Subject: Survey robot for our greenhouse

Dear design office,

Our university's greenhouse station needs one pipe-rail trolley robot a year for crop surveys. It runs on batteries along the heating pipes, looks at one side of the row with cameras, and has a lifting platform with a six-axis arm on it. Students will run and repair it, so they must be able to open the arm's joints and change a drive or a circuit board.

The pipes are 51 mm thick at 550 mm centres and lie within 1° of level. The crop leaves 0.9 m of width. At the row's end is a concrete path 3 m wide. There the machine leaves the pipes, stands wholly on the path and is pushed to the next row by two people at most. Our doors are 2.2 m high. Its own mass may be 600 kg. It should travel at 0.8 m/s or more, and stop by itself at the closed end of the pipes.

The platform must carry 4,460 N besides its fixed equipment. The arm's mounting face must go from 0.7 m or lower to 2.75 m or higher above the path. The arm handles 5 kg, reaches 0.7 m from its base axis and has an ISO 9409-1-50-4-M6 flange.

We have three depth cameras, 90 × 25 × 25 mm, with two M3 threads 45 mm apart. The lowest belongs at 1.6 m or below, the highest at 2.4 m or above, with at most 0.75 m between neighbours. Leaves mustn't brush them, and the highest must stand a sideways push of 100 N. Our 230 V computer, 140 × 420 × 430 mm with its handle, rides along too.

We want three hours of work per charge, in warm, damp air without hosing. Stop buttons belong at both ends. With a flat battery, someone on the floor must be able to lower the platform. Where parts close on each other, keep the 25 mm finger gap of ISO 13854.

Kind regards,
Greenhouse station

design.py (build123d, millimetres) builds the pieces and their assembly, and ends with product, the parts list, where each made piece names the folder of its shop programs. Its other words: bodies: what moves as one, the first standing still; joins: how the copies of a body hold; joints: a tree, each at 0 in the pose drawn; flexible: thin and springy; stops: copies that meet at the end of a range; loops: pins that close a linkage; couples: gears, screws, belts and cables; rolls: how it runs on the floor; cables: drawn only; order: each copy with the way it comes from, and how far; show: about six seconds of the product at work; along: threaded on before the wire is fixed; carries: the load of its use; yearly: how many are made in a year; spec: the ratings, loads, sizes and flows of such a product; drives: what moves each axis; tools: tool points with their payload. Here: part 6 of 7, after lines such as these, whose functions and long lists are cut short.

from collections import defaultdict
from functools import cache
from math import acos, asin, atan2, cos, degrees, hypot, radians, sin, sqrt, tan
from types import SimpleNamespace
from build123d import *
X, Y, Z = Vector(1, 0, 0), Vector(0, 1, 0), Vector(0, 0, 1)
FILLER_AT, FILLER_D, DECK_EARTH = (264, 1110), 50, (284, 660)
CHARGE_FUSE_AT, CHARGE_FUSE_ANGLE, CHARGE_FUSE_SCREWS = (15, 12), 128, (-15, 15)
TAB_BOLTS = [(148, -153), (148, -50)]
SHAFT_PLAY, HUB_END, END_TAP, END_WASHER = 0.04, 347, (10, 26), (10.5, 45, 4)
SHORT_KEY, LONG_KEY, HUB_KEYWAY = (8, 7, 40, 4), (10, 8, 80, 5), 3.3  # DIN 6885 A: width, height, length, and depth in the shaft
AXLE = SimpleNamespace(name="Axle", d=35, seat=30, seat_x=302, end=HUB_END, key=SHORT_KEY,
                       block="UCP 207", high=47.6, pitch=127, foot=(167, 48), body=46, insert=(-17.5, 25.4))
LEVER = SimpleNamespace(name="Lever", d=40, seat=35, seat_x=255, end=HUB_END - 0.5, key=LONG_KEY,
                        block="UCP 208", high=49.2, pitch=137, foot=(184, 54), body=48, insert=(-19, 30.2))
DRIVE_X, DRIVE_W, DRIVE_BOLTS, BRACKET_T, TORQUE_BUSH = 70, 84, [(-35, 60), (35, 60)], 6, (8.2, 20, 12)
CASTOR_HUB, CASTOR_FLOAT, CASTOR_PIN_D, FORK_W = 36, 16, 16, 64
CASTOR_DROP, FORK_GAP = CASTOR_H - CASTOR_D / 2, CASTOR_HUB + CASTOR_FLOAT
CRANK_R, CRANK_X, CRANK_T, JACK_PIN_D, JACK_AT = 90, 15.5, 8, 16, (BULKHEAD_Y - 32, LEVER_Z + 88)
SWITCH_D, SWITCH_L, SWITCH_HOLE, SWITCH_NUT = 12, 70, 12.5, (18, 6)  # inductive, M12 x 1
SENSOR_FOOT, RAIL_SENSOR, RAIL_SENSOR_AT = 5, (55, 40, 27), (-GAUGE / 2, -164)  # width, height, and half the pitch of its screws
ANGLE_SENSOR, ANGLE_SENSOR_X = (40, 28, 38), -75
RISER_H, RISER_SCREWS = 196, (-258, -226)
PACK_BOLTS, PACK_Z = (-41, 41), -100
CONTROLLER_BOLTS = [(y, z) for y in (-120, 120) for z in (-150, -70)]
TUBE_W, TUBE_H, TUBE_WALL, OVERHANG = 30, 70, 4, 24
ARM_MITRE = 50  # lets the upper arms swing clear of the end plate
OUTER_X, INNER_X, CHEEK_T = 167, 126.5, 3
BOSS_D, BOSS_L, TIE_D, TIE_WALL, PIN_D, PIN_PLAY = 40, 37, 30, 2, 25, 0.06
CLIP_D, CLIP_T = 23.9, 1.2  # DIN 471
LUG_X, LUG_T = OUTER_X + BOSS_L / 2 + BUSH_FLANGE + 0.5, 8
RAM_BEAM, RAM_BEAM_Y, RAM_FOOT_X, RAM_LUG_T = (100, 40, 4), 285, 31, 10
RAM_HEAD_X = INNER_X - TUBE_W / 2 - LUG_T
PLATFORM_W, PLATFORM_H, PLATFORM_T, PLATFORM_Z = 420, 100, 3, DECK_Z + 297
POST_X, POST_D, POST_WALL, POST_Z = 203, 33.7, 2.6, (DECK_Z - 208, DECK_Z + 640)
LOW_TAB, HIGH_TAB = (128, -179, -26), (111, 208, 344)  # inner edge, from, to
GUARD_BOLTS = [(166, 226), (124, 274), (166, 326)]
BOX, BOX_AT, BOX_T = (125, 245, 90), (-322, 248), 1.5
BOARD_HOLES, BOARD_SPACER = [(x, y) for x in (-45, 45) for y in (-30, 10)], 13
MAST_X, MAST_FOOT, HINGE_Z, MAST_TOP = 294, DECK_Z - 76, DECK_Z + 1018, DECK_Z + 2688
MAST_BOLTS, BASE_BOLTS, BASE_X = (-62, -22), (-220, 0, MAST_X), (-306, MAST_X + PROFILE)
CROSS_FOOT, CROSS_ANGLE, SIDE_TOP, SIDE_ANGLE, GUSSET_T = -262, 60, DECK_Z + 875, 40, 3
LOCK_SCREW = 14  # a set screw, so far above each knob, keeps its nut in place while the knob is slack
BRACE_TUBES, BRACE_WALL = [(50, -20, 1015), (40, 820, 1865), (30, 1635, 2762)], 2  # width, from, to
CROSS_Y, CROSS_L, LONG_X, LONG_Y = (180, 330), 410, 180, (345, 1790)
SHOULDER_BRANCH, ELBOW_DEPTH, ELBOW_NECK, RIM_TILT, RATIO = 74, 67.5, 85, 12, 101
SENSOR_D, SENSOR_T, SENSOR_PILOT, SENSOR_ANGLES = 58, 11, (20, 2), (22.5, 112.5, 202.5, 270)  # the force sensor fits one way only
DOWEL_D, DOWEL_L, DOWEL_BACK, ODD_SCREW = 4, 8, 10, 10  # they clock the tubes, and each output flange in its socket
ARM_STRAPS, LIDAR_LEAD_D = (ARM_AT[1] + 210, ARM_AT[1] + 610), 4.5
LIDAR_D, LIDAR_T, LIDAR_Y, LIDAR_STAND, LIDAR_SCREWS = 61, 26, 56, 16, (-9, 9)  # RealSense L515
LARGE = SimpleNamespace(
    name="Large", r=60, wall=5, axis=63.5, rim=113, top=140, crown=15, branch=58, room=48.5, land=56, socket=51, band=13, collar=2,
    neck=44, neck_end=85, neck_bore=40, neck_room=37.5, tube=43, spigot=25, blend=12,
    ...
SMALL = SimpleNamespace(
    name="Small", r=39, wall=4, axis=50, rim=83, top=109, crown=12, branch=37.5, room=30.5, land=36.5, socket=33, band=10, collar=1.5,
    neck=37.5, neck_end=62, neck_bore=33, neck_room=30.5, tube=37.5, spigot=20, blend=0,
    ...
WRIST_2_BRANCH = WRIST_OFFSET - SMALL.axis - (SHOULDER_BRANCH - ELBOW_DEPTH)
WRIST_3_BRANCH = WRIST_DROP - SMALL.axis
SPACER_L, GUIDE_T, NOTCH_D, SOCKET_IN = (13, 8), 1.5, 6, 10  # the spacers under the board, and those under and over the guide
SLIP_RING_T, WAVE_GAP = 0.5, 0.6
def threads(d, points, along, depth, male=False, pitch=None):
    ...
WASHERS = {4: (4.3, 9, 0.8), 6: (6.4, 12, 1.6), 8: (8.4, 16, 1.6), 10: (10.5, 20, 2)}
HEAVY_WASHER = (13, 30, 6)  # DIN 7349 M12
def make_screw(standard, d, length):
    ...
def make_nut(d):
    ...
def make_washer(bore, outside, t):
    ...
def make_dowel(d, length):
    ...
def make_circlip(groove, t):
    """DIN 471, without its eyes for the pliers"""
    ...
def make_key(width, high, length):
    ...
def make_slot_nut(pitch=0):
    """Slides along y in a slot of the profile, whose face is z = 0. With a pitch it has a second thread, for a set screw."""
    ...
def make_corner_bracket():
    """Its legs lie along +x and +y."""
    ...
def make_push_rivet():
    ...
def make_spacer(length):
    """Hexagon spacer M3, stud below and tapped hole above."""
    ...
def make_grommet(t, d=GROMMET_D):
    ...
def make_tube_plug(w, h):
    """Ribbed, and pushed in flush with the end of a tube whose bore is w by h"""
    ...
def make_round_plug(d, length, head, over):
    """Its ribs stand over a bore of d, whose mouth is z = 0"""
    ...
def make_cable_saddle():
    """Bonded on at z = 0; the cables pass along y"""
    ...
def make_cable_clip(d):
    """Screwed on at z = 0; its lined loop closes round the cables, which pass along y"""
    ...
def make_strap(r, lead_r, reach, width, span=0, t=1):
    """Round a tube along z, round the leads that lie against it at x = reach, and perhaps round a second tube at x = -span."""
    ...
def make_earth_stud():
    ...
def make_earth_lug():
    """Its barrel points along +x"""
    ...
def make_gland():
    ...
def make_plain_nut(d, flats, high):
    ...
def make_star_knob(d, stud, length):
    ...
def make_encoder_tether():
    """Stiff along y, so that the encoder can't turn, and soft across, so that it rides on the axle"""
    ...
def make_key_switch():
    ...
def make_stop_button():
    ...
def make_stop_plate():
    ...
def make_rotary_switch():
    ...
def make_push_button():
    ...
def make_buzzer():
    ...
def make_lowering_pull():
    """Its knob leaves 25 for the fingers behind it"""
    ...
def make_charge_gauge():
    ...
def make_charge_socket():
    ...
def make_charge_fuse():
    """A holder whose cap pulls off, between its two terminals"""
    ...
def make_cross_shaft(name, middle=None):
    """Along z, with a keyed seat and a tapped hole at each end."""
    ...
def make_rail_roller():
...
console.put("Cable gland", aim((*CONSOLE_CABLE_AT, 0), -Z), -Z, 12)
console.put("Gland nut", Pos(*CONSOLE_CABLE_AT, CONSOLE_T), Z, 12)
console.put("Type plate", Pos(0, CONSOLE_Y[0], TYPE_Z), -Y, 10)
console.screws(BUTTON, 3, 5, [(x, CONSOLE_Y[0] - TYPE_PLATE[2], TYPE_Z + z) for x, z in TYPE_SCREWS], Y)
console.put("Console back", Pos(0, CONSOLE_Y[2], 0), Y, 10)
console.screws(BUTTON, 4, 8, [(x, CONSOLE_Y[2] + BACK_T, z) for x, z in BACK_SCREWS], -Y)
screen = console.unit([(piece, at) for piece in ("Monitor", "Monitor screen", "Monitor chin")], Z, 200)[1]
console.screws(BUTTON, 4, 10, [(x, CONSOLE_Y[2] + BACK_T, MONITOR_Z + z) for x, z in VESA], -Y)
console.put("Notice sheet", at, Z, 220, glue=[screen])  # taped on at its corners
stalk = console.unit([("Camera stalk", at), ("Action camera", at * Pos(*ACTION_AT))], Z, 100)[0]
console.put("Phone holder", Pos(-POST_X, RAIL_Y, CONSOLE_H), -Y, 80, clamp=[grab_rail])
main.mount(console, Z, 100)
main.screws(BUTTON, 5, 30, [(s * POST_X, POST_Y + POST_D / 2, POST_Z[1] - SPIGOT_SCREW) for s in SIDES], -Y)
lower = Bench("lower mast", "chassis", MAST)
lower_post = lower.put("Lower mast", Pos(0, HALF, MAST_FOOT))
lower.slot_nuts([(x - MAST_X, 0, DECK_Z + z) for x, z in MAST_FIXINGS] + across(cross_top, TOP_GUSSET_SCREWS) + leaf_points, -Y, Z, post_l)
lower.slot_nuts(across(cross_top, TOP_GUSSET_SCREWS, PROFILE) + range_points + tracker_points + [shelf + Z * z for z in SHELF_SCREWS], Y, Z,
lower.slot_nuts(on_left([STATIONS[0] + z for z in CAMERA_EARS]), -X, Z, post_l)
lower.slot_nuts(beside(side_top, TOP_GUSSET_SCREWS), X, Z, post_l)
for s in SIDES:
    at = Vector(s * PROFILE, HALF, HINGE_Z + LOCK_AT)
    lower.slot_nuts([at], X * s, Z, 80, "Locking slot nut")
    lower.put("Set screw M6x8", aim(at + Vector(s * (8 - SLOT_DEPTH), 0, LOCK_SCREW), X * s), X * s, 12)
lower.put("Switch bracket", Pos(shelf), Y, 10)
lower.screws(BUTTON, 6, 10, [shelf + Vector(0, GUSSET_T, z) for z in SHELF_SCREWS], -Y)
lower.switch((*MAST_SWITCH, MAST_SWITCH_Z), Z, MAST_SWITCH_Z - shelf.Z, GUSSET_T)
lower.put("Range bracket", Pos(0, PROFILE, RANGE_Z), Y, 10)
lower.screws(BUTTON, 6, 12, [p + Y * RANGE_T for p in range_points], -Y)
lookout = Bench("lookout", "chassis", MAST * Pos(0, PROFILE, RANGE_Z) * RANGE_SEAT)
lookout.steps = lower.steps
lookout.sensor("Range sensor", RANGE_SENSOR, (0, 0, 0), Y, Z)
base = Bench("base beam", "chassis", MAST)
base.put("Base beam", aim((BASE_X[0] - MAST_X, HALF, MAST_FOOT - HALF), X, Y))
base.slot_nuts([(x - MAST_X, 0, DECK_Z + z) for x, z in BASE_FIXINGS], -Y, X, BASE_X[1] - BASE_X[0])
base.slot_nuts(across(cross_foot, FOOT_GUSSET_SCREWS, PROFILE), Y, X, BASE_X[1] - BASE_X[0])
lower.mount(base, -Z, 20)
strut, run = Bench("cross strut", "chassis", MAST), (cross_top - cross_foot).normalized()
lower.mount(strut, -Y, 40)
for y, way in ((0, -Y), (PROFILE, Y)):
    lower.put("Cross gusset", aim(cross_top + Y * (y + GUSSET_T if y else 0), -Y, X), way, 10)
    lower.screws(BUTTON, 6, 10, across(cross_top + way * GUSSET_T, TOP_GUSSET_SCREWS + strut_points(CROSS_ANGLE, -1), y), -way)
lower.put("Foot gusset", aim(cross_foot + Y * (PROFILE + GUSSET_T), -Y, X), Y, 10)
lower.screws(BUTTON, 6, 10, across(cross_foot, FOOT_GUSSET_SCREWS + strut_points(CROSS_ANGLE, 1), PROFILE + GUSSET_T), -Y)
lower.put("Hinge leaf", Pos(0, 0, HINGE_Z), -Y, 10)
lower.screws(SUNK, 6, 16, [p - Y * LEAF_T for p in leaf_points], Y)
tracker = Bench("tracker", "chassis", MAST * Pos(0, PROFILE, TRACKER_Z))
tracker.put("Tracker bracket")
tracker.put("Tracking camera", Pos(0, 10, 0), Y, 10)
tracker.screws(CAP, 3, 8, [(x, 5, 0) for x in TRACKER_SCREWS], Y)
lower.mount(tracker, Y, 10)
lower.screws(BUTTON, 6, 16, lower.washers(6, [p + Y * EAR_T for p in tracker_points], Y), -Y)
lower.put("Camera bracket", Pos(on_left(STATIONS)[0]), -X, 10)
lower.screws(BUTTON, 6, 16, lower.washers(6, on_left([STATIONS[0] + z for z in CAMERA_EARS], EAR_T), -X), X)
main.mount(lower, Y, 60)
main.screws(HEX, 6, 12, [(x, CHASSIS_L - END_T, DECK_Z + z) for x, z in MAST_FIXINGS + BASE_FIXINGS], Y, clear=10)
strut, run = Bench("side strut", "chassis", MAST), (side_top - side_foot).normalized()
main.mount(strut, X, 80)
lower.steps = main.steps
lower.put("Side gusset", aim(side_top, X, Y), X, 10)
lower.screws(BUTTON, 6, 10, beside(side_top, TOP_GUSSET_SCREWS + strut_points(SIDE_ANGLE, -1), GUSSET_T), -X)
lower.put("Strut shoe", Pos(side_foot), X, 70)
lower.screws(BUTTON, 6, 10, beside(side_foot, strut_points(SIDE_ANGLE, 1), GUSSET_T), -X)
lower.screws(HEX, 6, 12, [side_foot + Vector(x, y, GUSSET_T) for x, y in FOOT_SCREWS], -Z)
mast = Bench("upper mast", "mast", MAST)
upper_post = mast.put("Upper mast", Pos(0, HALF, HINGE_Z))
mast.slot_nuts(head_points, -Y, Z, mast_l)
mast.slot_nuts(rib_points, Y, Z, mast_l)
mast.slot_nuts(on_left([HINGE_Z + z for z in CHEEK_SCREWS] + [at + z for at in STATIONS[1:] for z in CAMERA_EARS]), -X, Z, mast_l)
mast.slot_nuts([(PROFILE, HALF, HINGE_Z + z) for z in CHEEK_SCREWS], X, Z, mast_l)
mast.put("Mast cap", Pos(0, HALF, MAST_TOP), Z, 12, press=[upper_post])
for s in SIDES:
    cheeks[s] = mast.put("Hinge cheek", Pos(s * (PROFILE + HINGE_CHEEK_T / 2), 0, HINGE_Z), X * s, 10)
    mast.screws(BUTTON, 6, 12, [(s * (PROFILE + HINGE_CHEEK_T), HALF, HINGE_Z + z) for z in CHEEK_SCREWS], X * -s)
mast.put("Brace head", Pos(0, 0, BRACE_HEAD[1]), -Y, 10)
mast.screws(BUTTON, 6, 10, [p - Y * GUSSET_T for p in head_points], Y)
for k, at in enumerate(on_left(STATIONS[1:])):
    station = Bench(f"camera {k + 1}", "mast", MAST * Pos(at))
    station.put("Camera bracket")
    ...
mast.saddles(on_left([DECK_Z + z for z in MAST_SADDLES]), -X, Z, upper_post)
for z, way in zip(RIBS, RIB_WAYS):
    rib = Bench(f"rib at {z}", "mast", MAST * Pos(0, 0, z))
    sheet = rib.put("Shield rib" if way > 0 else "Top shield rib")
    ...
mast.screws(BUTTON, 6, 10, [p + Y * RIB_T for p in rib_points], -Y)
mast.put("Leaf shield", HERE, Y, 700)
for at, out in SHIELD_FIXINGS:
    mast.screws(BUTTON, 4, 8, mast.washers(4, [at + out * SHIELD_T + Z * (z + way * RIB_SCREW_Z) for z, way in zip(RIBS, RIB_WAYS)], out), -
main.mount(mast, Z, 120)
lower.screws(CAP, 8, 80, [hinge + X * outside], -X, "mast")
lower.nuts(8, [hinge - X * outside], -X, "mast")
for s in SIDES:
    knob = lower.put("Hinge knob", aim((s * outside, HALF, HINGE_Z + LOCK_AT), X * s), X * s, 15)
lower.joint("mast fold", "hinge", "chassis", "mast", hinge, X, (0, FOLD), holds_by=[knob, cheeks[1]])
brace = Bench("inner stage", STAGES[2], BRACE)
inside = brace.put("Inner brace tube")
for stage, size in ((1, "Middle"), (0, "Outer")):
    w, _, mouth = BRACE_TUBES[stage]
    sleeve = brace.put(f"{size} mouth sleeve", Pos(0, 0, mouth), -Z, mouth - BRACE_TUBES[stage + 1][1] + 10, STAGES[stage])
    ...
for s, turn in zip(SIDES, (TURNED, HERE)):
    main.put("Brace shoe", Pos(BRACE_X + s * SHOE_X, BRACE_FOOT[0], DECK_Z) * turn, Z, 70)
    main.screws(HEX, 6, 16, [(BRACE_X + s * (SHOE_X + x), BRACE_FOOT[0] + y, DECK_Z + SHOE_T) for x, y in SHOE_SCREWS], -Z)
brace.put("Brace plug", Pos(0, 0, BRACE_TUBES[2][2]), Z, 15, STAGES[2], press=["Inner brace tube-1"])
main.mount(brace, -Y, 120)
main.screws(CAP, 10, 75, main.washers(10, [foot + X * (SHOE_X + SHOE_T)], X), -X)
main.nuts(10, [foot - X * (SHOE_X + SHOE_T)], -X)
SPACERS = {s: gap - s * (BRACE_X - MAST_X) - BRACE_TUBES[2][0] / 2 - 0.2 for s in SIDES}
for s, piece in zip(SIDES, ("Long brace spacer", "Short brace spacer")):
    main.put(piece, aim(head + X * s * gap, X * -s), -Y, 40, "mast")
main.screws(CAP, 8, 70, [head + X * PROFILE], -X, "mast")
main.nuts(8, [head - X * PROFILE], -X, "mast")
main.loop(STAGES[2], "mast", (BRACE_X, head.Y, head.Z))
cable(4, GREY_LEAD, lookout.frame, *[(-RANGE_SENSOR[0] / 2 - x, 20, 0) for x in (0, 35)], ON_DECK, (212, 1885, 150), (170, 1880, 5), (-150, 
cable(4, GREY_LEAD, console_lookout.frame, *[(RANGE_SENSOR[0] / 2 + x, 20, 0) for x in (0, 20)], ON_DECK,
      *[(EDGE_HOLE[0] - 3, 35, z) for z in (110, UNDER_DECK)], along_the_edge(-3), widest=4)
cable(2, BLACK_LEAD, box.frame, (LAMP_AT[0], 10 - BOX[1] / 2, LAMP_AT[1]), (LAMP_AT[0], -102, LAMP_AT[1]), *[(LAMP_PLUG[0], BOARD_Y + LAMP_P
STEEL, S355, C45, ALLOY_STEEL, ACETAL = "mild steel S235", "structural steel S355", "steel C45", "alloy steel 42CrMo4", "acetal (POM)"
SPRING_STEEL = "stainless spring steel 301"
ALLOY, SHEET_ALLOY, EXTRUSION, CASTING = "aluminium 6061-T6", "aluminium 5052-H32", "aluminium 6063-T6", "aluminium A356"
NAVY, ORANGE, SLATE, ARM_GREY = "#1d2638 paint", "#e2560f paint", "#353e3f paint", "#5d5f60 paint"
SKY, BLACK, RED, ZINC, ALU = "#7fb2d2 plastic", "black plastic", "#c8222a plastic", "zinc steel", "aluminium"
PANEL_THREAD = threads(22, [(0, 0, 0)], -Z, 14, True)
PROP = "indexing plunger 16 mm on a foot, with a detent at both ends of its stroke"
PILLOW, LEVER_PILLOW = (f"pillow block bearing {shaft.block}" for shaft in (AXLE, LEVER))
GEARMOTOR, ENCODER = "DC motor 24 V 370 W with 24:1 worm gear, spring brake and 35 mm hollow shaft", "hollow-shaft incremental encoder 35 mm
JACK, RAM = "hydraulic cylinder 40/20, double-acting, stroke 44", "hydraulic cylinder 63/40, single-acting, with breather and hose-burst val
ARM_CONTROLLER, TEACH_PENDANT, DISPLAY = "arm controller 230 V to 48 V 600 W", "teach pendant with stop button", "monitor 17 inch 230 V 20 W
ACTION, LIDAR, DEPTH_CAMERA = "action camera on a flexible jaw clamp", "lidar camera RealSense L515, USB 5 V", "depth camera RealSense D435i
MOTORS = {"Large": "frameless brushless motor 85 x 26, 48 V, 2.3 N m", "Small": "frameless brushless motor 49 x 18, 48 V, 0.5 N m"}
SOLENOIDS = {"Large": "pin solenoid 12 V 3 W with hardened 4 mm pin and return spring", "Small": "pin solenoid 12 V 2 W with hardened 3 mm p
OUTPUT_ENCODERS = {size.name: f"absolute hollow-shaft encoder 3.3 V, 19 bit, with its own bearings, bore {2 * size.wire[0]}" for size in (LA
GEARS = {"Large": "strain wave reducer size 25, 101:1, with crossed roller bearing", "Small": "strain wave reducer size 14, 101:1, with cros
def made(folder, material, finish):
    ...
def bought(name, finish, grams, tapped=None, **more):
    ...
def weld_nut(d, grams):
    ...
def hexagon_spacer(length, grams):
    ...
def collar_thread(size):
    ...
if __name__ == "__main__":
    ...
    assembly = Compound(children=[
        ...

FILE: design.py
        *[at * make_plain_nut(16, 22, 5) for at in places["Gland nut"]],  # Gland nut
        *[at * make_plain_nut(22, 27, 5) for at in places["Panel nut"]],  # Panel nut
        *[at * make_key_switch() for at in places["Key switch"]],  # Key switch
        *[at * make_stop_button() for at in places["Stop button"]],  # Stop button
        *[at * make_stop_plate() for at in places["Stop plate"]],  # Stop plate
        *[at * make_rotary_switch() for at in places["Lift selector"]],  # Lift selector
        *[at * make_rotary_switch() for at in places["Speed knob"]],  # Speed knob
        *[at * make_push_button() for at in places["Horn button"]],  # Horn button
        *[at * make_buzzer() for at in places["Buzzer"]],  # Buzzer
        *[at * make_lowering_pull() for at in places["Lowering pull"]],  # Lowering pull
        *[at * make_side_button() for at in places["Side button"]],  # Side button
        *[at * make_plain_nut(12, 15, 3) for at in places["Button nut"]],  # Button nut
        *[at * make_charge_gauge() for at in places["Charge gauge"]],  # Charge gauge
        *[at * make_charge_socket() for at in places["Charge socket"]],  # Charge socket
        *[at * make_charge_fuse() for at in places["Charge fuse"]],  # Charge fuse
        *[at * make_cross_shaft("Lever", 0) for at in places["Lever shaft"]],  # Lever shaft
        *[at * make_cross_shaft("Axle") for at in places["Idle axle"]],  # Idle axle
        *[at * make_cross_shaft("Axle", DRIVE_X) for at in places["Drive axle"]],  # Drive axle
        *[at * make_lever_crank() for at in places["Lever crank"]],  # Lever crank
        *[at * make_lever_hub() for at in places["Lever hub"]],  # Lever hub
        *[at * make_lever_arm() for at in places["Lever arm"]],  # Lever arm
        *[at * make_castor_pad() for at in places["Castor pad"]],  # Castor pad
        *[at * make_pin_lug(CASTOR_PIN_D, CASTOR_DROP, FORK_W) for at in places["Fork leg"]],  # Fork leg
        *[at * make_castor_wheel() for at in places["Castor wheel"]],  # Castor wheel
        *[at * make_pin(CASTOR_PIN_D, FORK_GRIP, FORK_GRIP + 5, 15.2, 1) for at in places["Castor pin"]],  # Castor pin
        *[at * make_pillow_block("Axle") for at in places["Pillow block"]],  # Pillow block
        *[at * make_pillow_insert("Axle") for at in places["Pillow block insert"]],  # Pillow block insert
        *[at * make_pillow_block("Lever") for at in places["Lever pillow block"]],  # Lever pillow block
        *[at * make_pillow_insert("Lever") for at in places["Lever pillow block insert"]],  # Lever pillow block insert
        *[at * make_washer(*HEAVY_WASHER) for at in places["Heavy washer M12"]],  # Heavy washer M12
        *[at * make_key(*SHORT_KEY[:3]) for at in places["Parallel key"]],  # Parallel key
        *[at * make_key(*LONG_KEY[:3]) for at in places["Long parallel key"]],  # Long parallel key
        *[at * make_washer(*END_WASHER) for at in places["End washer"]],  # End washer
        *[at * make_rail_roller() for at in places["Rail roller"]],  # Rail roller
        *[at * make_gearmotor() for at in places["Gearmotor"]],  # Gearmotor
        *[at * make_gearmotor_hub() for at in places["Gearmotor hub"]],  # Gearmotor hub
        *[at * make_washer(TORQUE_BUSH[0], TORQUE_BUSH[1] + 0.06, TORQUE_BUSH[2]) for at in places["Torque bush"]],  # Torque bush
        *[at * make_wheel_encoder() for at in places["Wheel encoder"]],  # Wheel encoder
        *[at * make_encoder_hub() for at in places["Encoder hub"]],  # Encoder hub
        *[at * make_encoder_tether() for at in places["Encoder tether"]],  # Encoder tether
        *[at * make_jack_barrel() for at in places["Jack barrel"]],  # Jack barrel
        *[at * make_jack_rod() for at in places["Jack rod"]],  # Jack rod
        *[at * make_pin(JACK_PIN_D, JACK_GRIP, JACK_GRIP + 5, 15.2, 1) for at in places["Jack pin"]],  # Jack pin
        *[at * make_circlip(15.2, 1) for at in places["Circlip 16"]],  # Circlip 16
        *[at * make_circlip(CLIP_D, CLIP_T) for at in places["Circlip 25"]],  # Circlip 25
        *[at * make_power_pack() for at in places["Power pack"]],  # Power pack
        *[at * make_trolley_controller() for at in places["Trolley controller"]],  # Trolley controller
        *[at * make_main_fuse() for at in places["Main fuse"]],  # Main fuse
        *[at * make_tilt_switch() for at in places["Tilt switch"]],  # Tilt switch
        *[at * make_sensor(*ANGLE_SENSOR) for at in places["Lift angle sensor"]],  # Lift angle sensor
        *[at * make_sensor(*RAIL_SENSOR) for at in places["Rail sensor"]],  # Rail sensor
        *[at * make_range_sensor() for at in places["Range sensor"]],  # Range sensor
        *[at * make_proximity_switch() for at in places["Proximity switch"]],  # Proximity switch
        *[at * make_plain_nut(SWITCH_D, *SWITCH_NUT) for at in places["Switch nut"]],  # Switch nut
        *[at * make_battery() for at in places["Battery"]],  # Battery
        *[at * make_scissor_arm() for at in places["Scissor arm"]],  # Scissor arm
        *[at * make_scissor_arm(ARM_MITRE) for at in places["Mitred scissor arm"]],  # Mitred scissor arm
        *[at * make_pivot_boss() for at in places["Pivot boss"]],  # Pivot boss
        *[at * make_knee_block() for at in places["Knee block"]],  # Knee block
        *[at * make_pivot_cheek() for at in places["Pivot cheek"]],  # Pivot cheek
        *[at * make_cross_tube(INNER_X + BOSS_L / 2) for at in places["Short cross tube"]],  # Short cross tube
        *[at * make_cross_tube(OUTER_X + BOSS_L / 2) for at in places["Long cross tube"]],  # Long cross tube
        *[at * make_tie_tube() for at in places["Tie tube"]],  # Tie tube
        *[at * make_frame_end_plate() for at in places["Frame end plate"]],  # Frame end plate
        *[at * make_ram_beam() for at in places["Ram beam"]],  # Ram beam
        *[at * make_ram_foot_lug() for at in places["Ram foot lug"]],  # Ram foot lug
        *[at * make_ram_head_lug() for at in places["Ram head lug"]],  # Ram head lug
        *[at * make_tube_plug(TUBE_W - 2 * TUBE_WALL, TUBE_H - 2 * TUBE_WALL) for at in places["Arm plug"]],  # Arm plug
        *[at * make_tube_plug(RAM_BEAM[0] - 2 * RAM_BEAM[2], RAM_BEAM[1] - 2 * RAM_BEAM[2]) for at in places["Beam plug"]],  # Beam plug
        *[at * make_pivot_bush() for at in places["Pivot bush"]],  # Pivot bush
        *[at * make_ram_barrel() for at in places["Lift cylinder barrel"]],  # Lift cylinder barrel
        *[at * make_ram_rod() for at in places["Lift cylinder rod"]],  # Lift cylinder rod
        *[at * make_kept_pin(RAM_FOOT_X + RAM_LUG_T) for at in places["Ram foot pin"]],  # Ram foot pin
        *[at * make_kept_pin(RAM_HEAD_X + LUG_T) for at in places["Ram head pin"]],  # Ram head pin
        *[at * make_pin_keeper() for at in places["Pin keeper"]],  # Pin keeper
        *[at * make_pin(PIN_D, CENTRE_GRIP, CENTRE_GRIP + 5) for at in places["Centre pin"]],  # Centre pin
        *[at * make_pin(PIN_D, OUTSIDE, OUTSIDE + 5) for at in places["Knee pin"]],  # Knee pin
        *[at * make_pin(PIN_D, LUG_X + LUG_T, END_PIN) for at in places["End pin"]],  # End pin
        *[at * make_pin(PIN_D, OUTSIDE, END_PIN) for at in places["Slider pin"]],  # Slider pin
        *[at * make_slider() for at in places["Slider"]],  # Slider
        *[at * make_prop_case() for at in places["Prop case"]],  # Prop case
        *[at * make_prop_bolt() for at in places["Prop bolt"]],  # Prop bolt
        *[at * make_platform() for at in places["Platform"]],  # Platform
        *[at * make_pin_lug(PIN_D, PLATFORM_Z - PLATFORM_T - TOP_PIVOT_Z, 64) for at in places["Platform lug"]],  # Platform lug
        *[at * make_slide_channel() for at in places["Platform channel"]],  # Platform channel
        *[at * make_end_plate() for at in places["End plate"]],  # End plate
        *[at * make_profile(2, CROSS_L) for at in places["Cross member"]],  # Cross member
        *[at * make_profile(2, LONG_Y[1] - LONG_Y[0]) for at in places["Long member"]],  # Long member
        *[at * make_profile(1, FRAME_TIE_L) for at in places["Frame tie"]],  # Frame tie
        *[at * make_corner_bracket() for at in places["Corner bracket"]],  # Corner bracket
        *[at * make_slot_nut() for at in places["Slot nut"]],  # Slot nut
        *[at * make_slot_nut(LOCK_SCREW) for at in places["Locking slot nut"]],  # Locking slot nut
        *[at * make_arm_adapter() for at in places["Arm adapter"]],  # Arm adapter
        *[at * make_cabinet() for at in places["Arm controller"]],  # Arm controller
        *[at * make_cabinet_handle() for at in places["Arm controller handle"]],  # Arm controller handle
        *[at * make_router() for at in places["Router"]],  # Router
        *[at * make_usb_hub() for at in places["USB hub"]],  # USB hub
        *[at * make_dowel(8, 20) for at in places["Dowel 8x20"]],  # Dowel 8x20
        *[at * make_dowel(DOWEL_D, DOWEL_L) for at in places["Dowel 4x8"]],  # Dowel 4x8
        *[at * make_arm_foot() for at in places["Arm foot"]],  # Arm foot
        *[at * make_gland() for at in places["Cable gland"]],  # Cable gland
        *[at * make_housing("Large", SHOULDER_BRANCH, False) for at in places["Shoulder housing"]],  # Shoulder housing
        *[at * make_housing("Large", LARGE.neck_end, True) for at in places["Upper arm housing"]],  # Upper arm housing
        *[at * make_arm_tube("Large", UPPER_TUBE_L) for at in places["Upper arm tube"]],  # Upper arm tube
        *[at * make_elbow() for at in places["Elbow"]],  # Elbow
        *[at * make_arm_tube("Small", FOREARM_TUBE_L) for at in places["Forearm tube"]],  # Forearm tube
        *[at * make_housing("Small", SMALL.neck_end, True) for at in places["Wrist 1 housing"]],  # Wrist 1 housing
        *[at * make_housing("Small", WRIST_2_BRANCH, False) for at in places["Wrist 2 housing"]],  # Wrist 2 housing
        *[at * make_housing("Small", WRIST_3_BRANCH, False) for at in places["Wrist 3 housing"]],  # Wrist 3 housing
        *[at * make_tool_housing() for at in places["Tool housing"]],  # Tool housing
        *[at * make_force_sensor() for at in places["Force sensor"]],  # Force sensor
        *[at * make_tool_board() for at in places["Tool board"]],  # Tool board
        *[at * make_tool_flange() for at in places["Tool flange"]],  # Tool flange
        *[at * make_tool_plug() for at in places["Tool connector"]],  # Tool connector
        *[at * make_lidar_bracket() for at in places["Lidar bracket"]],  # Lidar bracket
        *[at * make_lidar_camera() for at in places["Lidar camera"]],  # Lidar camera
        *[at * make_round_button(LIDAR_D, LIDAR_T - 2, LIDAR_T) for at in places["Lidar window"]],  # Lidar window
        *[at * make_spacer(SPACER_L[0]) for at in places["Spacer M3x13"]],  # Spacer M3x13
        *[at * make_spacer(SPACER_L[1]) for at in places["Spacer M3x8"]],  # Spacer M3x8
        *[at * make_rotor_shaft("Large") for at in places["Large rotor shaft"]],  # Large rotor shaft
        *[at * make_rotor_shaft("Small") for at in places["Small rotor shaft"]],  # Small rotor shaft
        *[at * make_rotor("Large") for at in places["Large motor rotor"]],  # Large motor rotor
        *[at * make_rotor("Small") for at in places["Small motor rotor"]],  # Small motor rotor
        *[at * make_stator("Large") for at in places["Large motor stator"]],  # Large motor stator
        *[at * make_stator("Small") for at in places["Small motor stator"]],  # Small motor stator
        *[at * make_bearing_ring("Large", False) for at in places["Large bearing inner ring"]],  # Large bearing inner ring
        *[at * make_bearing_ring("Small", False) for at in places["Small bearing inner ring"]],  # Small bearing inner ring
        *[at * make_bearing_ring("Large", True) for at in places["Large bearing outer ring"]],  # Large bearing outer ring
        *[at * make_bearing_ring("Small", True) for at in places["Small bearing outer ring"]],  # Small bearing outer ring
        *[at * make_motor_sleeve("Large") for at in places["Large motor sleeve"]],  # Large motor sleeve
        *[at * make_motor_sleeve("Small") for at in places["Small motor sleeve"]],  # Small motor sleeve
        *[at * make_bearing_plate("Large") for at in places["Large bearing plate"]],  # Large bearing plate
        *[at * make_bearing_plate("Small") for at in places["Small bearing plate"]],  # Small bearing plate
        *[at * make_gear_case("Large") for at in places["Large gear case"]],  # Large gear case
        *[at * make_gear_case("Small") for at in places["Small gear case"]],  # Small gear case
        *[at * make_flexspline("Large") for at in places["Large flexspline"]],  # Large flexspline
        *[at * make_flexspline("Small") for at in places["Small flexspline"]],  # Small flexspline
        *[at * make_wave_generator("Large") for at in places["Large wave generator"]],  # Large wave generator
        *[at * make_wave_generator("Small") for at in places["Small wave generator"]],  # Small wave generator
        *[at * make_brake_star("Large") for at in places["Large brake star"]],  # Large brake star
        *[at * make_brake_star("Small") for at in places["Small brake star"]],  # Small brake star
        *[at * make_brake_solenoid("Large") for at in places["Large brake solenoid"]],  # Large brake solenoid
        *[at * make_brake_solenoid("Small") for at in places["Small brake solenoid"]],  # Small brake solenoid
        *[at * make_brake_pin("Large") for at in places["Large brake pin"]],  # Large brake pin
        *[at * make_brake_pin("Small") for at in places["Small brake pin"]],  # Small brake pin
        *[at * make_slip_ring("Large") for at in places["Large slip ring"]],  # Large slip ring
        *[at * make_slip_ring("Small") for at in places["Small slip ring"]],  # Small slip ring
        *[at * make_washer(LARGE.bearing[1] - 6, LARGE.bearing[1] - 0.4, WAVE_GAP) for at in places["Large wave washer"]],  # Large wave washer
        *[at * make_washer(SMALL.bearing[1] - 6, SMALL.bearing[1] - 0.4, WAVE_GAP) for at in places["Small wave washer"]],  # Small wave washer
        *[at * make_cap_gasket("Large") for at in places["Large cap gasket"]],  # Large cap gasket
        *[at * make_cap_gasket("Small") for at in places["Small cap gasket"]],  # Small cap gasket
        *[at * make_encoder_ring(LARGE.bearing[0] / 2 + 0.03, LARGE.ring) for at in places["Large motor encoder ring"]],  # Large motor encoder ring
        *[at * make_encoder_ring(SMALL.bearing[0] / 2 + 0.03, SMALL.ring) for at in places["Small motor encoder ring"]],  # Small motor encoder ring
        *[at * make_read_head(LARGE.star[0], LARGE.star[1] + 6, LARGE.ring) for at in places["Large motor read head"]],  # Large motor read head
        *[at * make_read_head(SMALL.star[0], SMALL.star[1] + 6, SMALL.ring) for at in places["Small motor read head"]],  # Small motor read head
        *[at * make_output_encoder_hub("Large") for at in places["Large output encoder ring"]],  # Large output encoder ring
        *[at * make_output_encoder_hub("Small") for at in places["Small output encoder ring"]],  # Small output encoder ring
        *[at * make_output_encoder("Large") for at in places["Large output read head"]],  # Large output read head
        *[at * make_output_encoder("Small") for at in places["Small output read head"]],  # Small output read head
        *[at * make_output_flange("Large") for at in places["Large output flange"]],  # Large output flange
        *[at * make_output_flange("Small") for at in places["Small output flange"]],  # Small output flange
        *[at * make_wire_tube("Large") for at in places["Large wire tube"]],  # Large wire tube
        *[at * make_wire_tube("Small") for at in places["Small wire tube"]],  # Small wire tube
        *[at * make_joint_board("Large") for at in places["Large joint board"]],  # Large joint board
        *[at * make_joint_board("Small") for at in places["Small joint board"]],  # Small joint board
        *[at * make_wire_guide("Large") for at in places["Large wire guide"]],  # Large wire guide
        *[at * make_wire_guide("Small") for at in places["Small wire guide"]],  # Small wire guide
        *[at * make_joint_cap("Large") for at in places["Large joint cap"]],  # Large joint cap
        *[at * make_joint_cap("Small") for at in places["Small joint cap"]],  # Small joint cap
        *[at * make_seal_band("Large") for at in places["Large seal band"]],  # Large seal band
        *[at * make_seal_band("Small") for at in places["Small seal band"]],  # Small seal band
        *[at * make_interface_base() for at in places["Interface base"]],  # Interface base
        *[at * make_interface_lid() for at in places["Interface lid"]],  # Interface lid
        *[at * make_interface_board() for at in places["Interface board"]],  # Interface board
        *[at * make_washer(3, 4.2, BOARD_SPACER + 2) for at in places["Board spacer"]],  # Board spacer
        *[at * make_pilot_lamp() for at in places["Pilot lamp"]],  # Pilot lamp
        *[at * make_plain_nut(8, 10, 2) for at in places["Lamp nut"]],  # Lamp nut
        *[at * make_grommet(BOX_T, 16) for at in places["Lid grommet"]],  # Lid grommet
        *[at * make_inverter() for at in places["Inverter"]],  # Inverter
        *[at * make_computer_cradle() for at in places["Computer cradle"]],  # Computer cradle
        *[at * make_computer() for at in places["Computer"]],  # Computer
        *[at * make_pendant_bar() for at in places["Pendant bar"]],  # Pendant bar
        *[at * make_console_post() for at in places["Console post"]],  # Console post
        *[at * make_post_tab(*LOW_TAB, tuple(TAB_BOLTS), 10) for at in places["Lower post tab"]],  # Lower post tab
        *[at * make_post_tab(*HIGH_TAB, tuple(GUARD_BOLTS), 6) for at in places["Upper post tab"]],  # Upper post tab
        *[at * make_guard_plate() for at in places["Guard plate"]],  # Guard plate
        *[at * make_pendant() for at in places["Pendant"]],  # Pendant
        *[at * make_pendant_screen() for at in places["Pendant screen"]],  # Pendant screen
        *[at * make_pendant_bumper() for at in places["Pendant bumper"]],  # Pendant bumper
        *[at * make_round_button(38, 0, 6) for at in places["Pendant stop collar"]],  # Pendant stop collar
        *[at * make_round_button(29, 6, 22) for at in places["Pendant stop button"]],  # Pendant stop button
        *[at * make_round_button(16, 0, 3) for at in places["Pendant power button"]],  # Pendant power button
        *[at * make_console_shell() for at in places["Console shell"]],  # Console shell
        *[at * make_console_floor() for at in places["Console floor"]],  # Console floor
        *[at * make_console_top() for at in places["Console top"]],  # Console top
        *[at * make_grab_rail() for at in places["Grab rail"]],  # Grab rail
        *[at * make_console_spigot() for at in places["Console spigot"]],  # Console spigot
        *[at * make_console_back() for at in places["Console back"]],  # Console back
        *[at * make_type_plate() for at in places["Type plate"]],  # Type plate
        *[at * make_monitor() for at in places["Monitor"]],  # Monitor
        *[at * make_monitor_screen() for at in places["Monitor screen"]],  # Monitor screen
        *[at * make_monitor_chin() for at in places["Monitor chin"]],  # Monitor chin
        *[at * make_notice_sheet() for at in places["Notice sheet"]],  # Notice sheet
        *[at * make_camera_stalk() for at in places["Camera stalk"]],  # Camera stalk
        *[at * make_action_camera() for at in places["Action camera"]],  # Action camera
        *[at * make_phone_holder() for at in places["Phone holder"]],  # Phone holder
        *[at * make_profile(2, HINGE_Z - MAST_FOOT) for at in places["Lower mast"]],  # Lower mast
        *[at * make_profile(2, MAST_TOP - HINGE_Z) for at in places["Upper mast"]],  # Upper mast
        *[at * make_profile(1, BASE_X[1] - BASE_X[0]) for at in places["Base beam"]],  # Base beam
        *[at * make_profile(1, CROSS_STRUT_L, 90 - CROSS_ANGLE, -CROSS_ANGLE) for at in places["Cross strut"]],  # Cross strut
        *[at * make_profile(1, SIDE_STRUT_L, 90 - SIDE_ANGLE, -SIDE_ANGLE) for at in places["Side strut"]],  # Side strut
        *[at * make_top_gusset(CROSS_ANGLE) for at in places["Cross gusset"]],  # Cross gusset
        *[at * make_top_gusset(SIDE_ANGLE) for at in places["Side gusset"]],  # Side gusset
        *[at * make_foot_gusset() for at in places["Foot gusset"]],  # Foot gusset
        *[at * make_strut_shoe() for at in places["Strut shoe"]],  # Strut shoe
        *[at * make_hinge_leaf() for at in places["Hinge leaf"]],  # Hinge leaf
        *[at * make_hinge_cheek() for at in places["Hinge cheek"]],  # Hinge cheek
        *[at * make_star_knob(32, 6, 12) for at in places["Hinge knob"]],  # Hinge knob
        *[at * make_switch_bracket() for at in places["Switch bracket"]],  # Switch bracket
        *[at * make_mast_flag() for at in places["Mast flag"]],  # Mast flag
        *[at * make_range_bracket() for at in places["Range bracket"]],  # Range bracket
        *[at * make_range_bracket(RISER_SCREWS) for at in places["Range riser"]],  # Range riser
        *[at * make_mast_cap() for at in places["Mast cap"]],  # Mast cap
        *[at * make_brace_head() for at in places["Brace head"]],  # Brace head
        *[at * make_camera_bracket() for at in places["Camera bracket"]],  # Camera bracket
        *[at * make_depth_camera() for at in places["Depth camera"]],  # Depth camera
        *[at * make_camera_glass() for at in places["Depth camera glass"]],  # Depth camera glass
        *[at * make_tracker_bracket() for at in places["Tracker bracket"]],  # Tracker bracket
        *[at * make_tracking_camera() for at in places["Tracking camera"]],  # Tracking camera
        *[at * make_shield_rib(1) for at in places["Shield rib"]],  # Shield rib
        *[at * make_shield_rib(-1) for at in places["Top shield rib"]],  # Top shield rib
        *[at * make_leaf_shield() for at in places["Leaf shield"]],  # Leaf shield
        *[at * make_brace_tube(0) for at in places["Outer brace tube"]],  # Outer brace tube
        *[at * make_brace_tube(1) for at in places["Middle brace tube"]],  # Middle brace tube
        *[at * make_brace_tube(2) for at in places["Inner brace tube"]],  # Inner brace tube
        *[at * make_mouth_sleeve(0) for at in places["Outer mouth sleeve"]],  # Outer mouth sleeve
        *[at * make_mouth_sleeve(1) for at in places["Middle mouth sleeve"]],  # Middle mouth sleeve
        *[at * make_tail_sleeve(0) for at in places["Outer tail sleeve"]],  # Outer tail sleeve
        *[at * make_tail_sleeve(1) for at in places["Middle tail sleeve"]],  # Middle tail sleeve
        *[at * make_brace_stop() for at in places["Brace stop"]],  # Brace stop
        *[at * make_brace_buffer() for at in places["Brace buffer"]],  # Brace buffer
        *[at * make_push_rivet() for at in places["Push rivet"]],  # Push rivet
        *[at * make_pressure_plate() for at in places["Pressure plate"]],  # Pressure plate
        *[at * make_tube_plug(*[BRACE_TUBES[2][0] - 2 * BRACE_WALL] * 2) for at in places["Brace plug"]],  # Brace plug
        *[at * make_round_plug(POST_D - 2 * POST_WALL, 14, POST_D, 0.04) for at in places["Post plug"]],  # Post plug
        *[at * make_round_plug(FILLER_D, 8, FILLER_D + 8, 1.5) for at in places["Filler plug"]],  # Filler plug
        *[at * make_cable_saddle() for at in places["Cable saddle"]],  # Cable saddle
        *[at * make_cable_clip(10) for at in places["Cable clip 10"]],  # Cable clip 10
        *[at * make_cable_clip(12) for at in places["Cable clip 12"]],  # Cable clip 12
        *[at * make_cable_clip(14) for at in places["Cable clip 14"]],  # Cable clip 14
        *[at * make_cable_clip(22) for at in places["Cable clip 22"]],  # Cable clip 22
        *[at * make_strap(POST_D / 2, 4, POST_D / 2 + 4, 5) for at in places["Cable tie"]],  # Cable tie
        *[at * make_strap(POST_D / 2, 8, POST_D / 2 + 0.5, 8) for at in places["Wide cable tie"]],  # Wide cable tie
        *[at * make_strap(POST_D / 2, 11, POST_D / 2 + 11, 20, 2 * POST_X) for at in places["Post strap"]],  # Post strap

        *[at * make_strap(LARGE.tube, LIDAR_LEAD_D / 2, LARGE.tube + LIDAR_LEAD_D / 2, 20) for at in places["Upper arm strap"]],  # Upper arm strap
        *[at * make_strap(SMALL.tube, LIDAR_LEAD_D / 2, SMALL.tube + LIDAR_LEAD_D / 2, 20) for at in places["Forearm strap"]],  # Forearm strap
        *[at * make_earth_lug() for at in places["Earth lug"]],  # Earth lug
        *[at * make_earth_stud() for at in places["Earth stud"]],  # Earth stud
        *[at * make_knob_pad() for at in places["Knob pad"]],  # Knob pad
        *[at * make_star_knob(45, 8, 14) for at in places["Brace knob"]],  # Brace knob
        *[at * make_brace_shoe() for at in places["Brace shoe"]],  # Brace shoe
        *[at * make_brace_spacer(SPACERS[-1]) for at in places["Long brace spacer"]],  # Long brace spacer
        *[at * make_brace_spacer(SPACERS[1]) for at in places["Short brace spacer"]],  # Short brace spacer
        *[at * make_screw(BUTTON, 3, 5) for at in places["Button screw M3x5"]],  # Button screw M3x5
        *[at * make_screw(BUTTON, 3, 6) for at in places["Button screw M3x6"]],  # Button screw M3x6
        *[at * make_screw(BUTTON, 4, 6) for at in places["Button screw M4x6"]],  # Button screw M4x6
        *[at * make_screw(BUTTON, 4, 8) for at in places["Button screw M4x8"]],  # Button screw M4x8
        *[at * make_screw(BUTTON, 4, 10) for at in places["Button screw M4x10"]],  # Button screw M4x10
        *[at * make_screw(BUTTON, 5, 10) for at in places["Button screw M5x10"]],  # Button screw M5x10
        *[at * make_screw(BUTTON, 5, 12) for at in places["Button screw M5x12"]],  # Button screw M5x12
        *[at * make_screw(BUTTON, 5, 16) for at in places["Button screw M5x16"]],  # Button screw M5x16
        *[at * make_screw(BUTTON, 5, 30) for at in places["Button screw M5x30"]],  # Button screw M5x30
        *[at * make_screw(BUTTON, 6, 10) for at in places["Button screw M6x10"]],  # Button screw M6x10
        *[at * make_screw(BUTTON, 6, 12) for at in places["Button screw M6x12"]],  # Button screw M6x12
        *[at * make_screw(BUTTON, 6, 16) for at in places["Button screw M6x16"]],  # Button screw M6x16
        *[at * make_screw(CAP, 2, 5) for at in places["Cap screw M2x5"]],  # Cap screw M2x5
        *[at * make_screw(CAP, 2, 6) for at in places["Cap screw M2x6"]],  # Cap screw M2x6
        *[at * make_screw(CAP, 3, 8) for at in places["Cap screw M3x8"]],  # Cap screw M3x8
        *[at * make_screw(CAP, 3, 10) for at in places["Cap screw M3x10"]],  # Cap screw M3x10
        *[at * make_screw(CAP, 3, 14) for at in places["Cap screw M3x14"]],  # Cap screw M3x14
        *[at * make_screw(CAP, 4, 8) for at in places["Cap screw M4x8"]],  # Cap screw M4x8
        *[at * make_screw(CAP, 4, 10) for at in places["Cap screw M4x10"]],  # Cap screw M4x10
        *[at * make_screw(CAP, 4, 12) for at in places["Cap screw M4x12"]],  # Cap screw M4x12
        *[at * make_screw(CAP, 4, 20) for at in places["Cap screw M4x20"]],  # Cap screw M4x20
        *[at * make_screw(CAP, 5, 16) for at in places["Cap screw M5x16"]],  # Cap screw M5x16
        *[at * make_screw(CAP, 6, 10) for at in places["Cap screw M6x10"]],  # Cap screw M6x10
        *[at * make_screw(CAP, 6, 16) for at in places["Cap screw M6x16"]],  # Cap screw M6x16
        *[at * make_screw(CAP, 8, 25) for at in places["Cap screw M8x25"]],  # Cap screw M8x25
        *[at * make_screw(CAP, 8, 70) for at in places["Cap screw M8x70"]],  # Cap screw M8x70
        *[at * make_screw(CAP, 8, 80) for at in places["Cap screw M8x80"]],  # Cap screw M8x80
        *[at * make_screw(CAP, 10, 20) for at in places["Cap screw M10x20"]],  # Cap screw M10x20
        *[at * make_screw(CAP, 10, 75) for at in places["Cap screw M10x75"]],  # Cap screw M10x75
        *[at * make_screw(SUNK, 3, 8) for at in places["Countersunk screw M3x8"]],  # Countersunk screw M3x8
        *[at * make_screw(SUNK, 4, 8) for at in places["Countersunk screw M4x8"]],  # Countersunk screw M4x8
        *[at * make_screw(SUNK, 4, 12) for at in places["Countersunk screw M4x12"]],  # Countersunk screw M4x12
        *[at * make_screw(SUNK, 6, 16) for at in places["Countersunk screw M6x16"]],  # Countersunk screw M6x16
        *[at * make_screw(HEX, 6, 12) for at in places["Hex bolt M6x12"]],  # Hex bolt M6x12
        *[at * make_screw(HEX, 6, 16) for at in places["Hex bolt M6x16"]],  # Hex bolt M6x16
        *[at * make_screw(HEX, 8, 25) for at in places["Hex bolt M8x25"]],  # Hex bolt M8x25
        *[at * make_screw(HEX, 10, 16) for at in places["Hex bolt M10x16"]],  # Hex bolt M10x16
        *[at * make_screw(HEX, 10, 20) for at in places["Hex bolt M10x20"]],  # Hex bolt M10x20
        *[at * make_screw(HEX, 12, 40) for at in places["Hex bolt M12x40"]],  # Hex bolt M12x40
        *[at * make_nut(5) for at in places["Lock nut M5"]],  # Lock nut M5
        *[at * make_nut(6) for at in places["Lock nut M6"]],  # Lock nut M6
        *[at * make_nut(8) for at in places["Lock nut M8"]],  # Lock nut M8
        *[at * make_nut(10) for at in places["Lock nut M10"]],  # Lock nut M10
        *[at * make_washer(*WASHERS[4]) for at in places["Washer M4"]],  # Washer M4
        *[at * make_washer(*WASHERS[6]) for at in places["Washer M6"]],  # Washer M6
        *[at * make_washer(*WASHERS[8]) for at in places["Washer M8"]],  # Washer M8
        *[at * make_washer(*WASHERS[10]) for at in places["Washer M10"]],  # Washer M10
    ])

product = {
    "name": "Greenhouse pipe-rail survey robot",
    "yearly": 1,
    "pieces": {
        "Weld nut M5": weld_nut(5, 2.1),
        "Weld nut M6": weld_nut(6, 3),
        "Weld nut M8": weld_nut(8, 6),
        "Weld nut M10": weld_nut(10, 10),
        "Weld nut M12": weld_nut(12, 15),
        "Deck": made("deck", STEEL, NAVY),
        "Front skirt": made("front_skirt", S355, NAVY),
        "Rear skirt": made("rear_skirt", S355, NAVY),
        "Side skirt": made("side_skirt", STEEL, NAVY),
        "Bulkhead": made("bulkhead", S355, NAVY),
        "Battery tray": made("battery_tray", STEEL, NAVY),
        "Switch well": made("switch_well", STEEL, NAVY),
        "Left bearing beam": made("left_bearing_beam", STEEL, NAVY),
        "Right bearing beam": made("right_bearing_beam", STEEL, NAVY),
        "Jack lug": made("jack_lug", STEEL, NAVY),
        "Jack rib": made("jack_rib", STEEL, NAVY),
        "Drive bracket": made("drive_bracket", STEEL, NAVY),
        "Tether post": made("tether_post", STEEL, NAVY),
        "Switch lug": made("switch_lug", STEEL, NAVY),
        "Deck lug": made("deck_lug", STEEL, NAVY),
        "Deck channel": made("deck_channel", S355, NAVY),
        "Service cover": made("service_cover", STEEL, NAVY),
        "Side cover": made("side_cover", STEEL, NAVY),
        "Battery stop": made("battery_stop", STEEL, NAVY),
        "Clinch nut M3": {"bought": "CLINCH M3"},
        "Clinch nut M4": {"bought": "CLINCH M4"},
        "Clinch nut M6": {"bought": "CLINCH M6"},
        "Set screw M6x6": {"bought": "ISO4026 M6x6"},
        "Set screw M6x8": {"bought": "ISO4026 M6x8"},
        "Set screw M3x3": {"bought": "ISO4026 M3x3"},
        "Battery clamp": made("battery_clamp", STEEL, ZINC),
        "Cover lock": bought("slotted cover lock M8", "chrome", 25, threads(8, [(0, 0, 0)], -Z, 12, True)),
        "Grommet 3 mm": bought("rubber grommet 25 x 3", "black rubber", 3, material="rubber"),
        "Grommet 4 mm": bought("rubber grommet 25 x 4", "black rubber", 3, material="rubber"),
        "Grommet 6 mm": bought("rubber grommet 25 x 6", "black rubber", 3, material="rubber"),
        "Gland nut": bought("gland lock nut M16x1.5", "grey plastic", 1.5, threads(16, [(0, 0, 0)], Z, 5)),
        "Panel nut": bought("panel nut M22x1.5", BLACK, 3, threads(22, [(0, 0, 0)], Z, 5)),
        "Key switch": bought("battery key switch 24 V 250 A", RED, 140, PANEL_THREAD),

        "Stop button": bought("emergency stop switch, two break contacts", RED, 60, PANEL_THREAD),
        "Stop plate": bought("legend plate 42 x 42 for a 22.5 mm hole", "#e8b410 plastic", 3, material="ABS"),
        "Lift selector": bought("selector switch, three positions", BLACK, 45, PANEL_THREAD),
        "Speed knob": bought("panel potentiometer 5k", BLACK, 45, PANEL_THREAD),
        "Horn button": bought("push-button switch 22 mm", BLACK, 30, PANEL_THREAD),
        "Buzzer": bought("panel buzzer 24 V, 95 dB", BLACK, 25, PANEL_THREAD),
        "Lowering pull": bought("pull knob with spring return and 0.9 m release cable, for a 22.5 mm hole", "#e8b410 plastic", 90, PANEL_THREAD),
        "Side button": bought("push-button switch 12 mm", BLACK, 12, threads(12, [(0, 0, 0)], -Z, 10, True, 1)),
        "Button nut": bought("panel nut M12x1", "nickel", 2, threads(12, [(0, 0, 0)], Z, 3, pitch=1)),
        "Charge gauge": bought("battery charge gauge 24 V", BLACK, 40),
        "Charge socket": bought("charging socket 24 V 16 A with flap and pilot contact, IEC 60309", "#77748a plastic", 110),
        "Charge fuse": bought("fuse 20 A in holder", BLACK, 20, threads(3, [(x, 0, 0) for x in CHARGE_FUSE_SCREWS], Z, 6)),
        "Lever shaft": made("lever_shaft", S355, ZINC),
        "Idle axle": made("idle_axle", C45, ZINC),
        "Drive axle": made("drive_axle", C45, ZINC),
        "Lever crank": made("lever_crank", S355, ZINC),
        "Lever hub": made("lever_hub", S355, ZINC),
        "Lever arm": made("lever_arm", S355, ZINC),
        "Castor pad": made("castor_pad", S355, ZINC),
        "Fork leg": made("fork_leg", S355, ZINC),
        "Castor wheel": bought("wheel 80 x 32, polyurethane on cast iron, 300 kg, with a 16 mm PTFE-lined plain bearing", "#b5651d plastic", 520),
        "Castor pin": made("castor_pin", C45, "chrome"),
        "Pillow block": bought(PILLOW, "#2c4a63 paint", 1250),
        "Pillow block insert": bought(PILLOW, "steel", 300, set_screw_way(AXLE, insert_screw(AXLE))),
        "Lever pillow block": bought(LEVER_PILLOW, "#2c4a63 paint", 1510),
        "Lever pillow block insert": bought(LEVER_PILLOW, "steel", 390, set_screw_way(LEVER, insert_screw(LEVER))),
        "Heavy washer M12": bought("heavy washer DIN 7349 13x30x6", ZINC, 27),
        "Parallel key": bought("parallel key DIN 6885 A 8x7x40", "steel", 17),
        "Long parallel key": bought("parallel key DIN 6885 A 10x8x80", "steel", 49),
        "End washer": bought("shaft end washer 10.5 x 45 x 4", ZINC, 47),
        "Rail roller": made("rail_roller", "PA6", "dark grey plastic"),
        "Gearmotor": bought(GEARMOTOR, "#4a5560 paint", 9500, threads(8, [(-DRIVE_W / 2, y, z) for y, z in DRIVE_BOLTS], X, 16)),
        "Gearmotor hub": bought(GEARMOTOR, "steel", 680, set_screw_way(AXLE, HUB_SCREW)),
        "Torque bush": bought("rubber-metal bush 8 x 20 x 12", "black rubber", 13),
        "Wheel encoder": bought(ENCODER, ALU, 420, threads(4, ENCODER_SCREWS, -Z, 10)),
        "Encoder hub": bought(ENCODER, "steel", 200, set_screw_way(AXLE, COLLAR_SCREW)),
        "Encoder tether": {**made("encoder_tether", SPRING_STEEL, "stainless steel"), "flexible": True},
        "Jack barrel": bought(JACK, "black paint", 1500),
        "Jack rod": bought(JACK, "chrome", 600),
        "Jack pin": made("jack_pin", C45, ZINC),
        "Circlip 16": bought("retaining clip DIN 471 16x1", "blackened steel", 0.7),
        "Circlip 25": bought("retaining clip DIN 471 25x1.2", "blackened steel", 2),
        "Power pack": bought("hydraulic power pack 24 V 2 kW with hand pump, check and relief valves, a proportional lowering valve with hand knob and cable release, and a 4/3 valve with lock", "black paint", 14000, threads(10, [(0, y, 0) for y in PACK_BOLTS], X, 18)),
        "Trolley controller": bought("trolley controller 24 V with 70 A bridge, 200 A main and pump contactors, fused outputs and a charge-inhibit input, IP65", "#b9bcb8 plastic", 2800, threads(6, [(0, y, z) for y, z in CONTROLLER_BOLTS], -X, 12)),
        "Main fuse": bought("fuse 160 A in holder", BLACK, 110),
        "Tilt switch": bought("two-axis tilt sensor 24 V with a switch point at 2 degrees", BLACK, 150),
        "Lift angle sensor": bought("inclination sensor 24 V, 0.02 degrees, IP67", BLACK, 110),
        "Rail sensor": bought("inductive sensor 24 V, range 40 mm, IP67", BLACK, 140),
        "Range sensor": bought("laser distance sensor 24 V, 0.2 to 2 m, class 1, IP67", BLACK, 160),
        "Proximity switch": bought("inductive proximity switch M12x1, flush, range 4 mm, 24 V, IP67", "nickel", 35, threads(SWITCH_D, [(0, 0, 0)], -Z, SWITCH_L, True, 1)),
        "Switch nut": {"bought": "ISO4035 M12x1"},
        "Battery": bought("sealed lead battery 12 V 110 Ah", "#3a3d40 plastic", 29000),
        "Scissor arm": made("scissor_arm", S355, ORANGE),
        "Mitred scissor arm": made("mitred_scissor_arm", S355, ORANGE),
        "Pivot boss": made("pivot_boss", S355, ORANGE),
        "Knee block": made("knee_block", S355, ORANGE),
        "Pivot cheek": made("pivot_cheek", S355, ORANGE),
        "Short cross tube": made("short_cross_tube", S355, ORANGE),
        "Long cross tube": made("long_cross_tube", S355, ORANGE),
        "Tie tube": made("tie_tube", S355, ORANGE),
        "Frame end plate": made("frame_end_plate", S355, ORANGE),
        "Ram beam": made("ram_beam", S355, ORANGE),
        "Ram foot lug": made("ram_foot_lug", S355, ORANGE),
        "Ram head lug": made("ram_head_lug", S355, ORANGE),
        "Arm plug": bought("tube plug 70 x 30", "#e2560f plastic", 7, material="PA6"),
        "Beam plug": bought("tube plug 100 x 40", "#e2560f plastic", 12, material="PA6"),
        "Pivot bush": bought("flanged plain bearing 25x28x16.5, PTFE on a steel back, ISO 3547", "steel", 19),
        "Lift cylinder barrel": bought(RAM, "black paint", 9500),
        "Lift cylinder rod": bought(RAM, "chrome", 10500),
        "Ram foot pin": made("ram_foot_pin", C45, ZINC),
        "Ram head pin": made("ram_head_pin", C45, ZINC),
        "Pin keeper": made("pin_keeper", STEEL, ZINC),
        "Centre pin": made("centre_pin", C45, ZINC),
        "Knee pin": made("knee_pin", ALLOY_STEEL, ZINC),
        "End pin": made("end_pin", C45, ZINC),
        "Slider pin": made("slider_pin", C45, ZINC),
        "Slider": made("slider", ACETAL, "white plastic"),
        "Prop case": bought(PROP, ZINC, 420),
        "Prop bolt": bought(PROP, "steel", 130),
        "Platform": made("platform", STEEL, ORANGE),
        "Platform lug": made("platform_lug", STEEL, ORANGE),
        "Platform channel": made("platform_channel", S355, ORANGE),
        "End plate": made("end_plate", STEEL, ORANGE),
        "Cross member": made("cross_member", EXTRUSION, ALU),
        "Long member": made("long_member", EXTRUSION, ALU),
        "Frame tie": made("frame_tie", EXTRUSION, ALU),
        "Corner bracket": bought("corner bracket 28 x 28 for slot 8", ALU, 19),
        "Slot nut": bought("slot nut M6 for slot 8", ZINC, 9, threads(6, [(0, 0, -0.8)], -Z, 7.2)),
        "Locking slot nut": bought("slot nut for slot 8 with two M6 threads", ZINC, 16, threads(6, [(0, y, -0.8) for y in (0, LOCK_SCREW)], -Z, 7.2)),
        "Arm adapter": made("arm_adapter", ALLOY, ALU),
        "Arm controller": bought(ARM_CONTROLLER, "#77777b paint", 11900),
        "Arm controller handle": bought(ARM_CONTROLLER, BLACK, 100),
        "Router": bought("wireless router 12 V 6 W", "white plastic", 140),
        "USB hub": bought("powered USB 3 hub 12 V 10 W", BLACK, 90),
        "Dowel 8x20": {"bought": "ISO2338 8x20"},
        "Dowel 4x8": {"bought": "ISO2338 4x8"},
        "Arm foot": made("arm_foot", ALLOY, ALU),
        "Cable gland": {"bought": "GLAND M16", "finish": "grey plastic"},
        "Shoulder housing": made("shoulder_housing", CASTING, ARM_GREY),
        "Upper arm housing": made("upper_arm_housing", CASTING, ARM_GREY),
        "Upper arm tube": made("upper_arm_tube", ALLOY, ALU),
        "Elbow": made("elbow", CASTING, ARM_GREY),
        "Forearm tube": made("forearm_tube", ALLOY, ALU),
        "Wrist 1 housing": made("wrist_1_housing", CASTING, ARM_GREY),
        "Wrist 2 housing": made("wrist_2_housing", CASTING, ARM_GREY),
        "Wrist 3 housing": made("wrist_3_housing", CASTING, ARM_GREY),
        "Tool housing": made("tool_housing", ALLOY, ALU),
        "Force sensor": bought("sealed six-axis force and torque sensor 3.3 V, 50 N and 10 N m, stops at 2000 N and 60 N m", "stainless steel", 110,
                               threads(4, SENSOR_BOLTS, Z, 6) + threads(4, [p + Z * SENSOR_T for p in SENSOR_MOUNTS], -Z, 6)),
        "Tool board": made("tool_board", "FR4", "green"),
        "Tool flange": made("tool_flange", ALLOY, ALU),
        "Tool connector": bought("panel connector M8, 8 pins, 30 V 1.5 A", "nickel", 6, threads(8, [(0, 0, 0)], -Z, 7, True)),
        "Lidar bracket": made("lidar_bracket", "PA12", BLACK),
        "Lidar camera": bought(LIDAR, ALU, 90, threads(3, [(x, 0, 0) for x in LIDAR_SCREWS], Z, 4)),
        "Lidar window": bought(LIDAR, BLACK, 10),
        "Spacer M3x13": hexagon_spacer(SPACER_L[0], 2),
        "Spacer M3x8": hexagon_spacer(SPACER_L[1], 1.3),
        "Large rotor shaft": made("large_rotor_shaft", ALLOY_STEEL, "steel"),
        "Small rotor shaft": made("small_rotor_shaft", ALLOY_STEEL, "steel"),
        "Large motor rotor": bought(MOTORS["Large"], "steel", 230),
        "Small motor rotor": bought(MOTORS["Small"], "steel", 35),
        "Large motor stator": bought(MOTORS["Large"], "copper", 420),
        "Small motor stator": bought(MOTORS["Small"], "copper", 100),
        "Large bearing inner ring": {"bought": f"BEARING {LARGE.bearing_name}"},
        "Small bearing inner ring": {"bought": f"BEARING {SMALL.bearing_name}"},
        "Large bearing outer ring": {"bought": f"BEARING {LARGE.bearing_name}"},
        "Small bearing outer ring": {"bought": f"BEARING {SMALL.bearing_name}"},
        "Large motor sleeve": made("large_motor_sleeve", ALLOY, ALU),
        "Small motor sleeve": made("small_motor_sleeve", ALLOY, ALU),
        "Large bearing plate": made("large_bearing_plate", ALLOY, ALU),
        "Small bearing plate": made("small_bearing_plate", ALLOY, ALU),
        "Large gear case": bought(GEARS["Large"], "steel", 650),
        "Small gear case": bought(GEARS["Small"], "steel", 230),
        "Large flexspline": bought(GEARS["Large"], "steel", 330, threads(LARGE.out_bolt, circle_of(LARGE, LARGE.out_bolts, 1), Z, LARGE.output_end - 2)),
        "Small flexspline": bought(GEARS["Small"], "steel", 90, threads(SMALL.out_bolt, circle_of(SMALL, SMALL.out_bolts, 1), Z, SMALL.output_end - 2)),
        "Large wave generator": bought(GEARS["Large"], "steel", 170),
        "Small wave generator": bought(GEARS["Small"], "steel", 35),
        "Large brake star": made("large_brake_star", C45, "steel"),
        "Small brake star": made("small_brake_star", C45, "steel"),
        "Large brake solenoid": bought(SOLENOIDS["Large"], "#24409a plastic", 17),
        "Small brake solenoid": bought(SOLENOIDS["Small"], "#24409a plastic", 7),
        "Large brake pin": bought(SOLENOIDS["Large"], "steel", 1.5),
        "Small brake pin": bought(SOLENOIDS["Small"], "steel", 0.6),
        "Large slip ring": bought("tolerance ring 25 x 4, slips at 2 N m", "stainless steel", 0.6),
        "Small slip ring": bought("tolerance ring 17 x 3, slips at 0.4 N m", "stainless steel", 0.3),
        "Large wave washer": bought("wave washer for a 37 mm bearing seat", "blackened steel", 0.8),
        "Small wave washer": bought("wave washer for a 26 mm bearing seat", "blackened steel", 0.5),
        "Large cap gasket": made("large_cap_gasket", "foam", "black rubber"),
        "Small cap gasket": made("small_cap_gasket", "foam", "black rubber"),
        "Large motor encoder ring": bought("magnetic encoder ring, bore 25", BLACK, 14),
        "Small motor encoder ring": bought("magnetic encoder ring, bore 17", BLACK, 6),
        "Large motor read head": bought("incremental encoder read head 3.3 V, 10 mm high", BLACK, 1),
        "Small motor read head": bought("incremental encoder read head 3.3 V, 9 mm high", BLACK, 1),
        "Large output encoder ring": bought(OUTPUT_ENCODERS["Large"], "steel", 14, collar_thread(LARGE)),
        "Small output encoder ring": bought(OUTPUT_ENCODERS["Small"], "steel", 9, collar_thread(SMALL)),
        "Large output read head": bought(OUTPUT_ENCODERS["Large"], BLACK, 16, threads(2, encoder_screws(LARGE, 0), -Z, 5)),
        "Small output read head": bought(OUTPUT_ENCODERS["Small"], BLACK, 11, threads(2, encoder_screws(SMALL, 0), -Z, 5)),
        "Large output flange": made("large_output_flange", ALLOY, ALU),
        "Small output flange": made("small_output_flange", ALLOY, ALU),
        "Large wire tube": made("large_wire_tube", ALLOY, ALU),
        "Small wire tube": made("small_wire_tube", ALLOY, ALU),
        "Large joint board": made("large_joint_board", "FR4", "green"),
        "Small joint board": made("small_joint_board", "FR4", "green"),
        "Large wire guide": made("large_wire_guide", SHEET_ALLOY, ALU),
        "Small wire guide": made("small_wire_guide", SHEET_ALLOY, ALU),
        "Large joint cap": made("large_joint_cap", "PA12", SKY),
        "Small joint cap": made("small_joint_cap", "PA12", SKY),
        "Large seal band": bought("flat rubber seal band 112 x 13 x 3.5", "black rubber", 19, material="rubber"),
        "Small seal band": bought("flat rubber seal band 73 x 10 x 2", "black rubber", 6, material="rubber"),
        "Interface base": made("interface_base", SHEET_ALLOY, ALU),
        "Interface lid": made("interface_lid", SHEET_ALLOY, ALU),
        "Interface board": made("interface_board", "FR4", "green"),
        "Board spacer": {"bought": "STANDOFF M3x15"},
        "Pilot lamp": bought("green panel LED 5 V", "#35e05a plastic", 2, threads(8, [(0, 0, 0)], -Z, 10, True, 0.75)),
        "Lamp nut": bought("panel nut M8x0.75", "nickel", 0.6, threads(8, [(0, 0, 0)], Z, 2, pitch=0.75)),
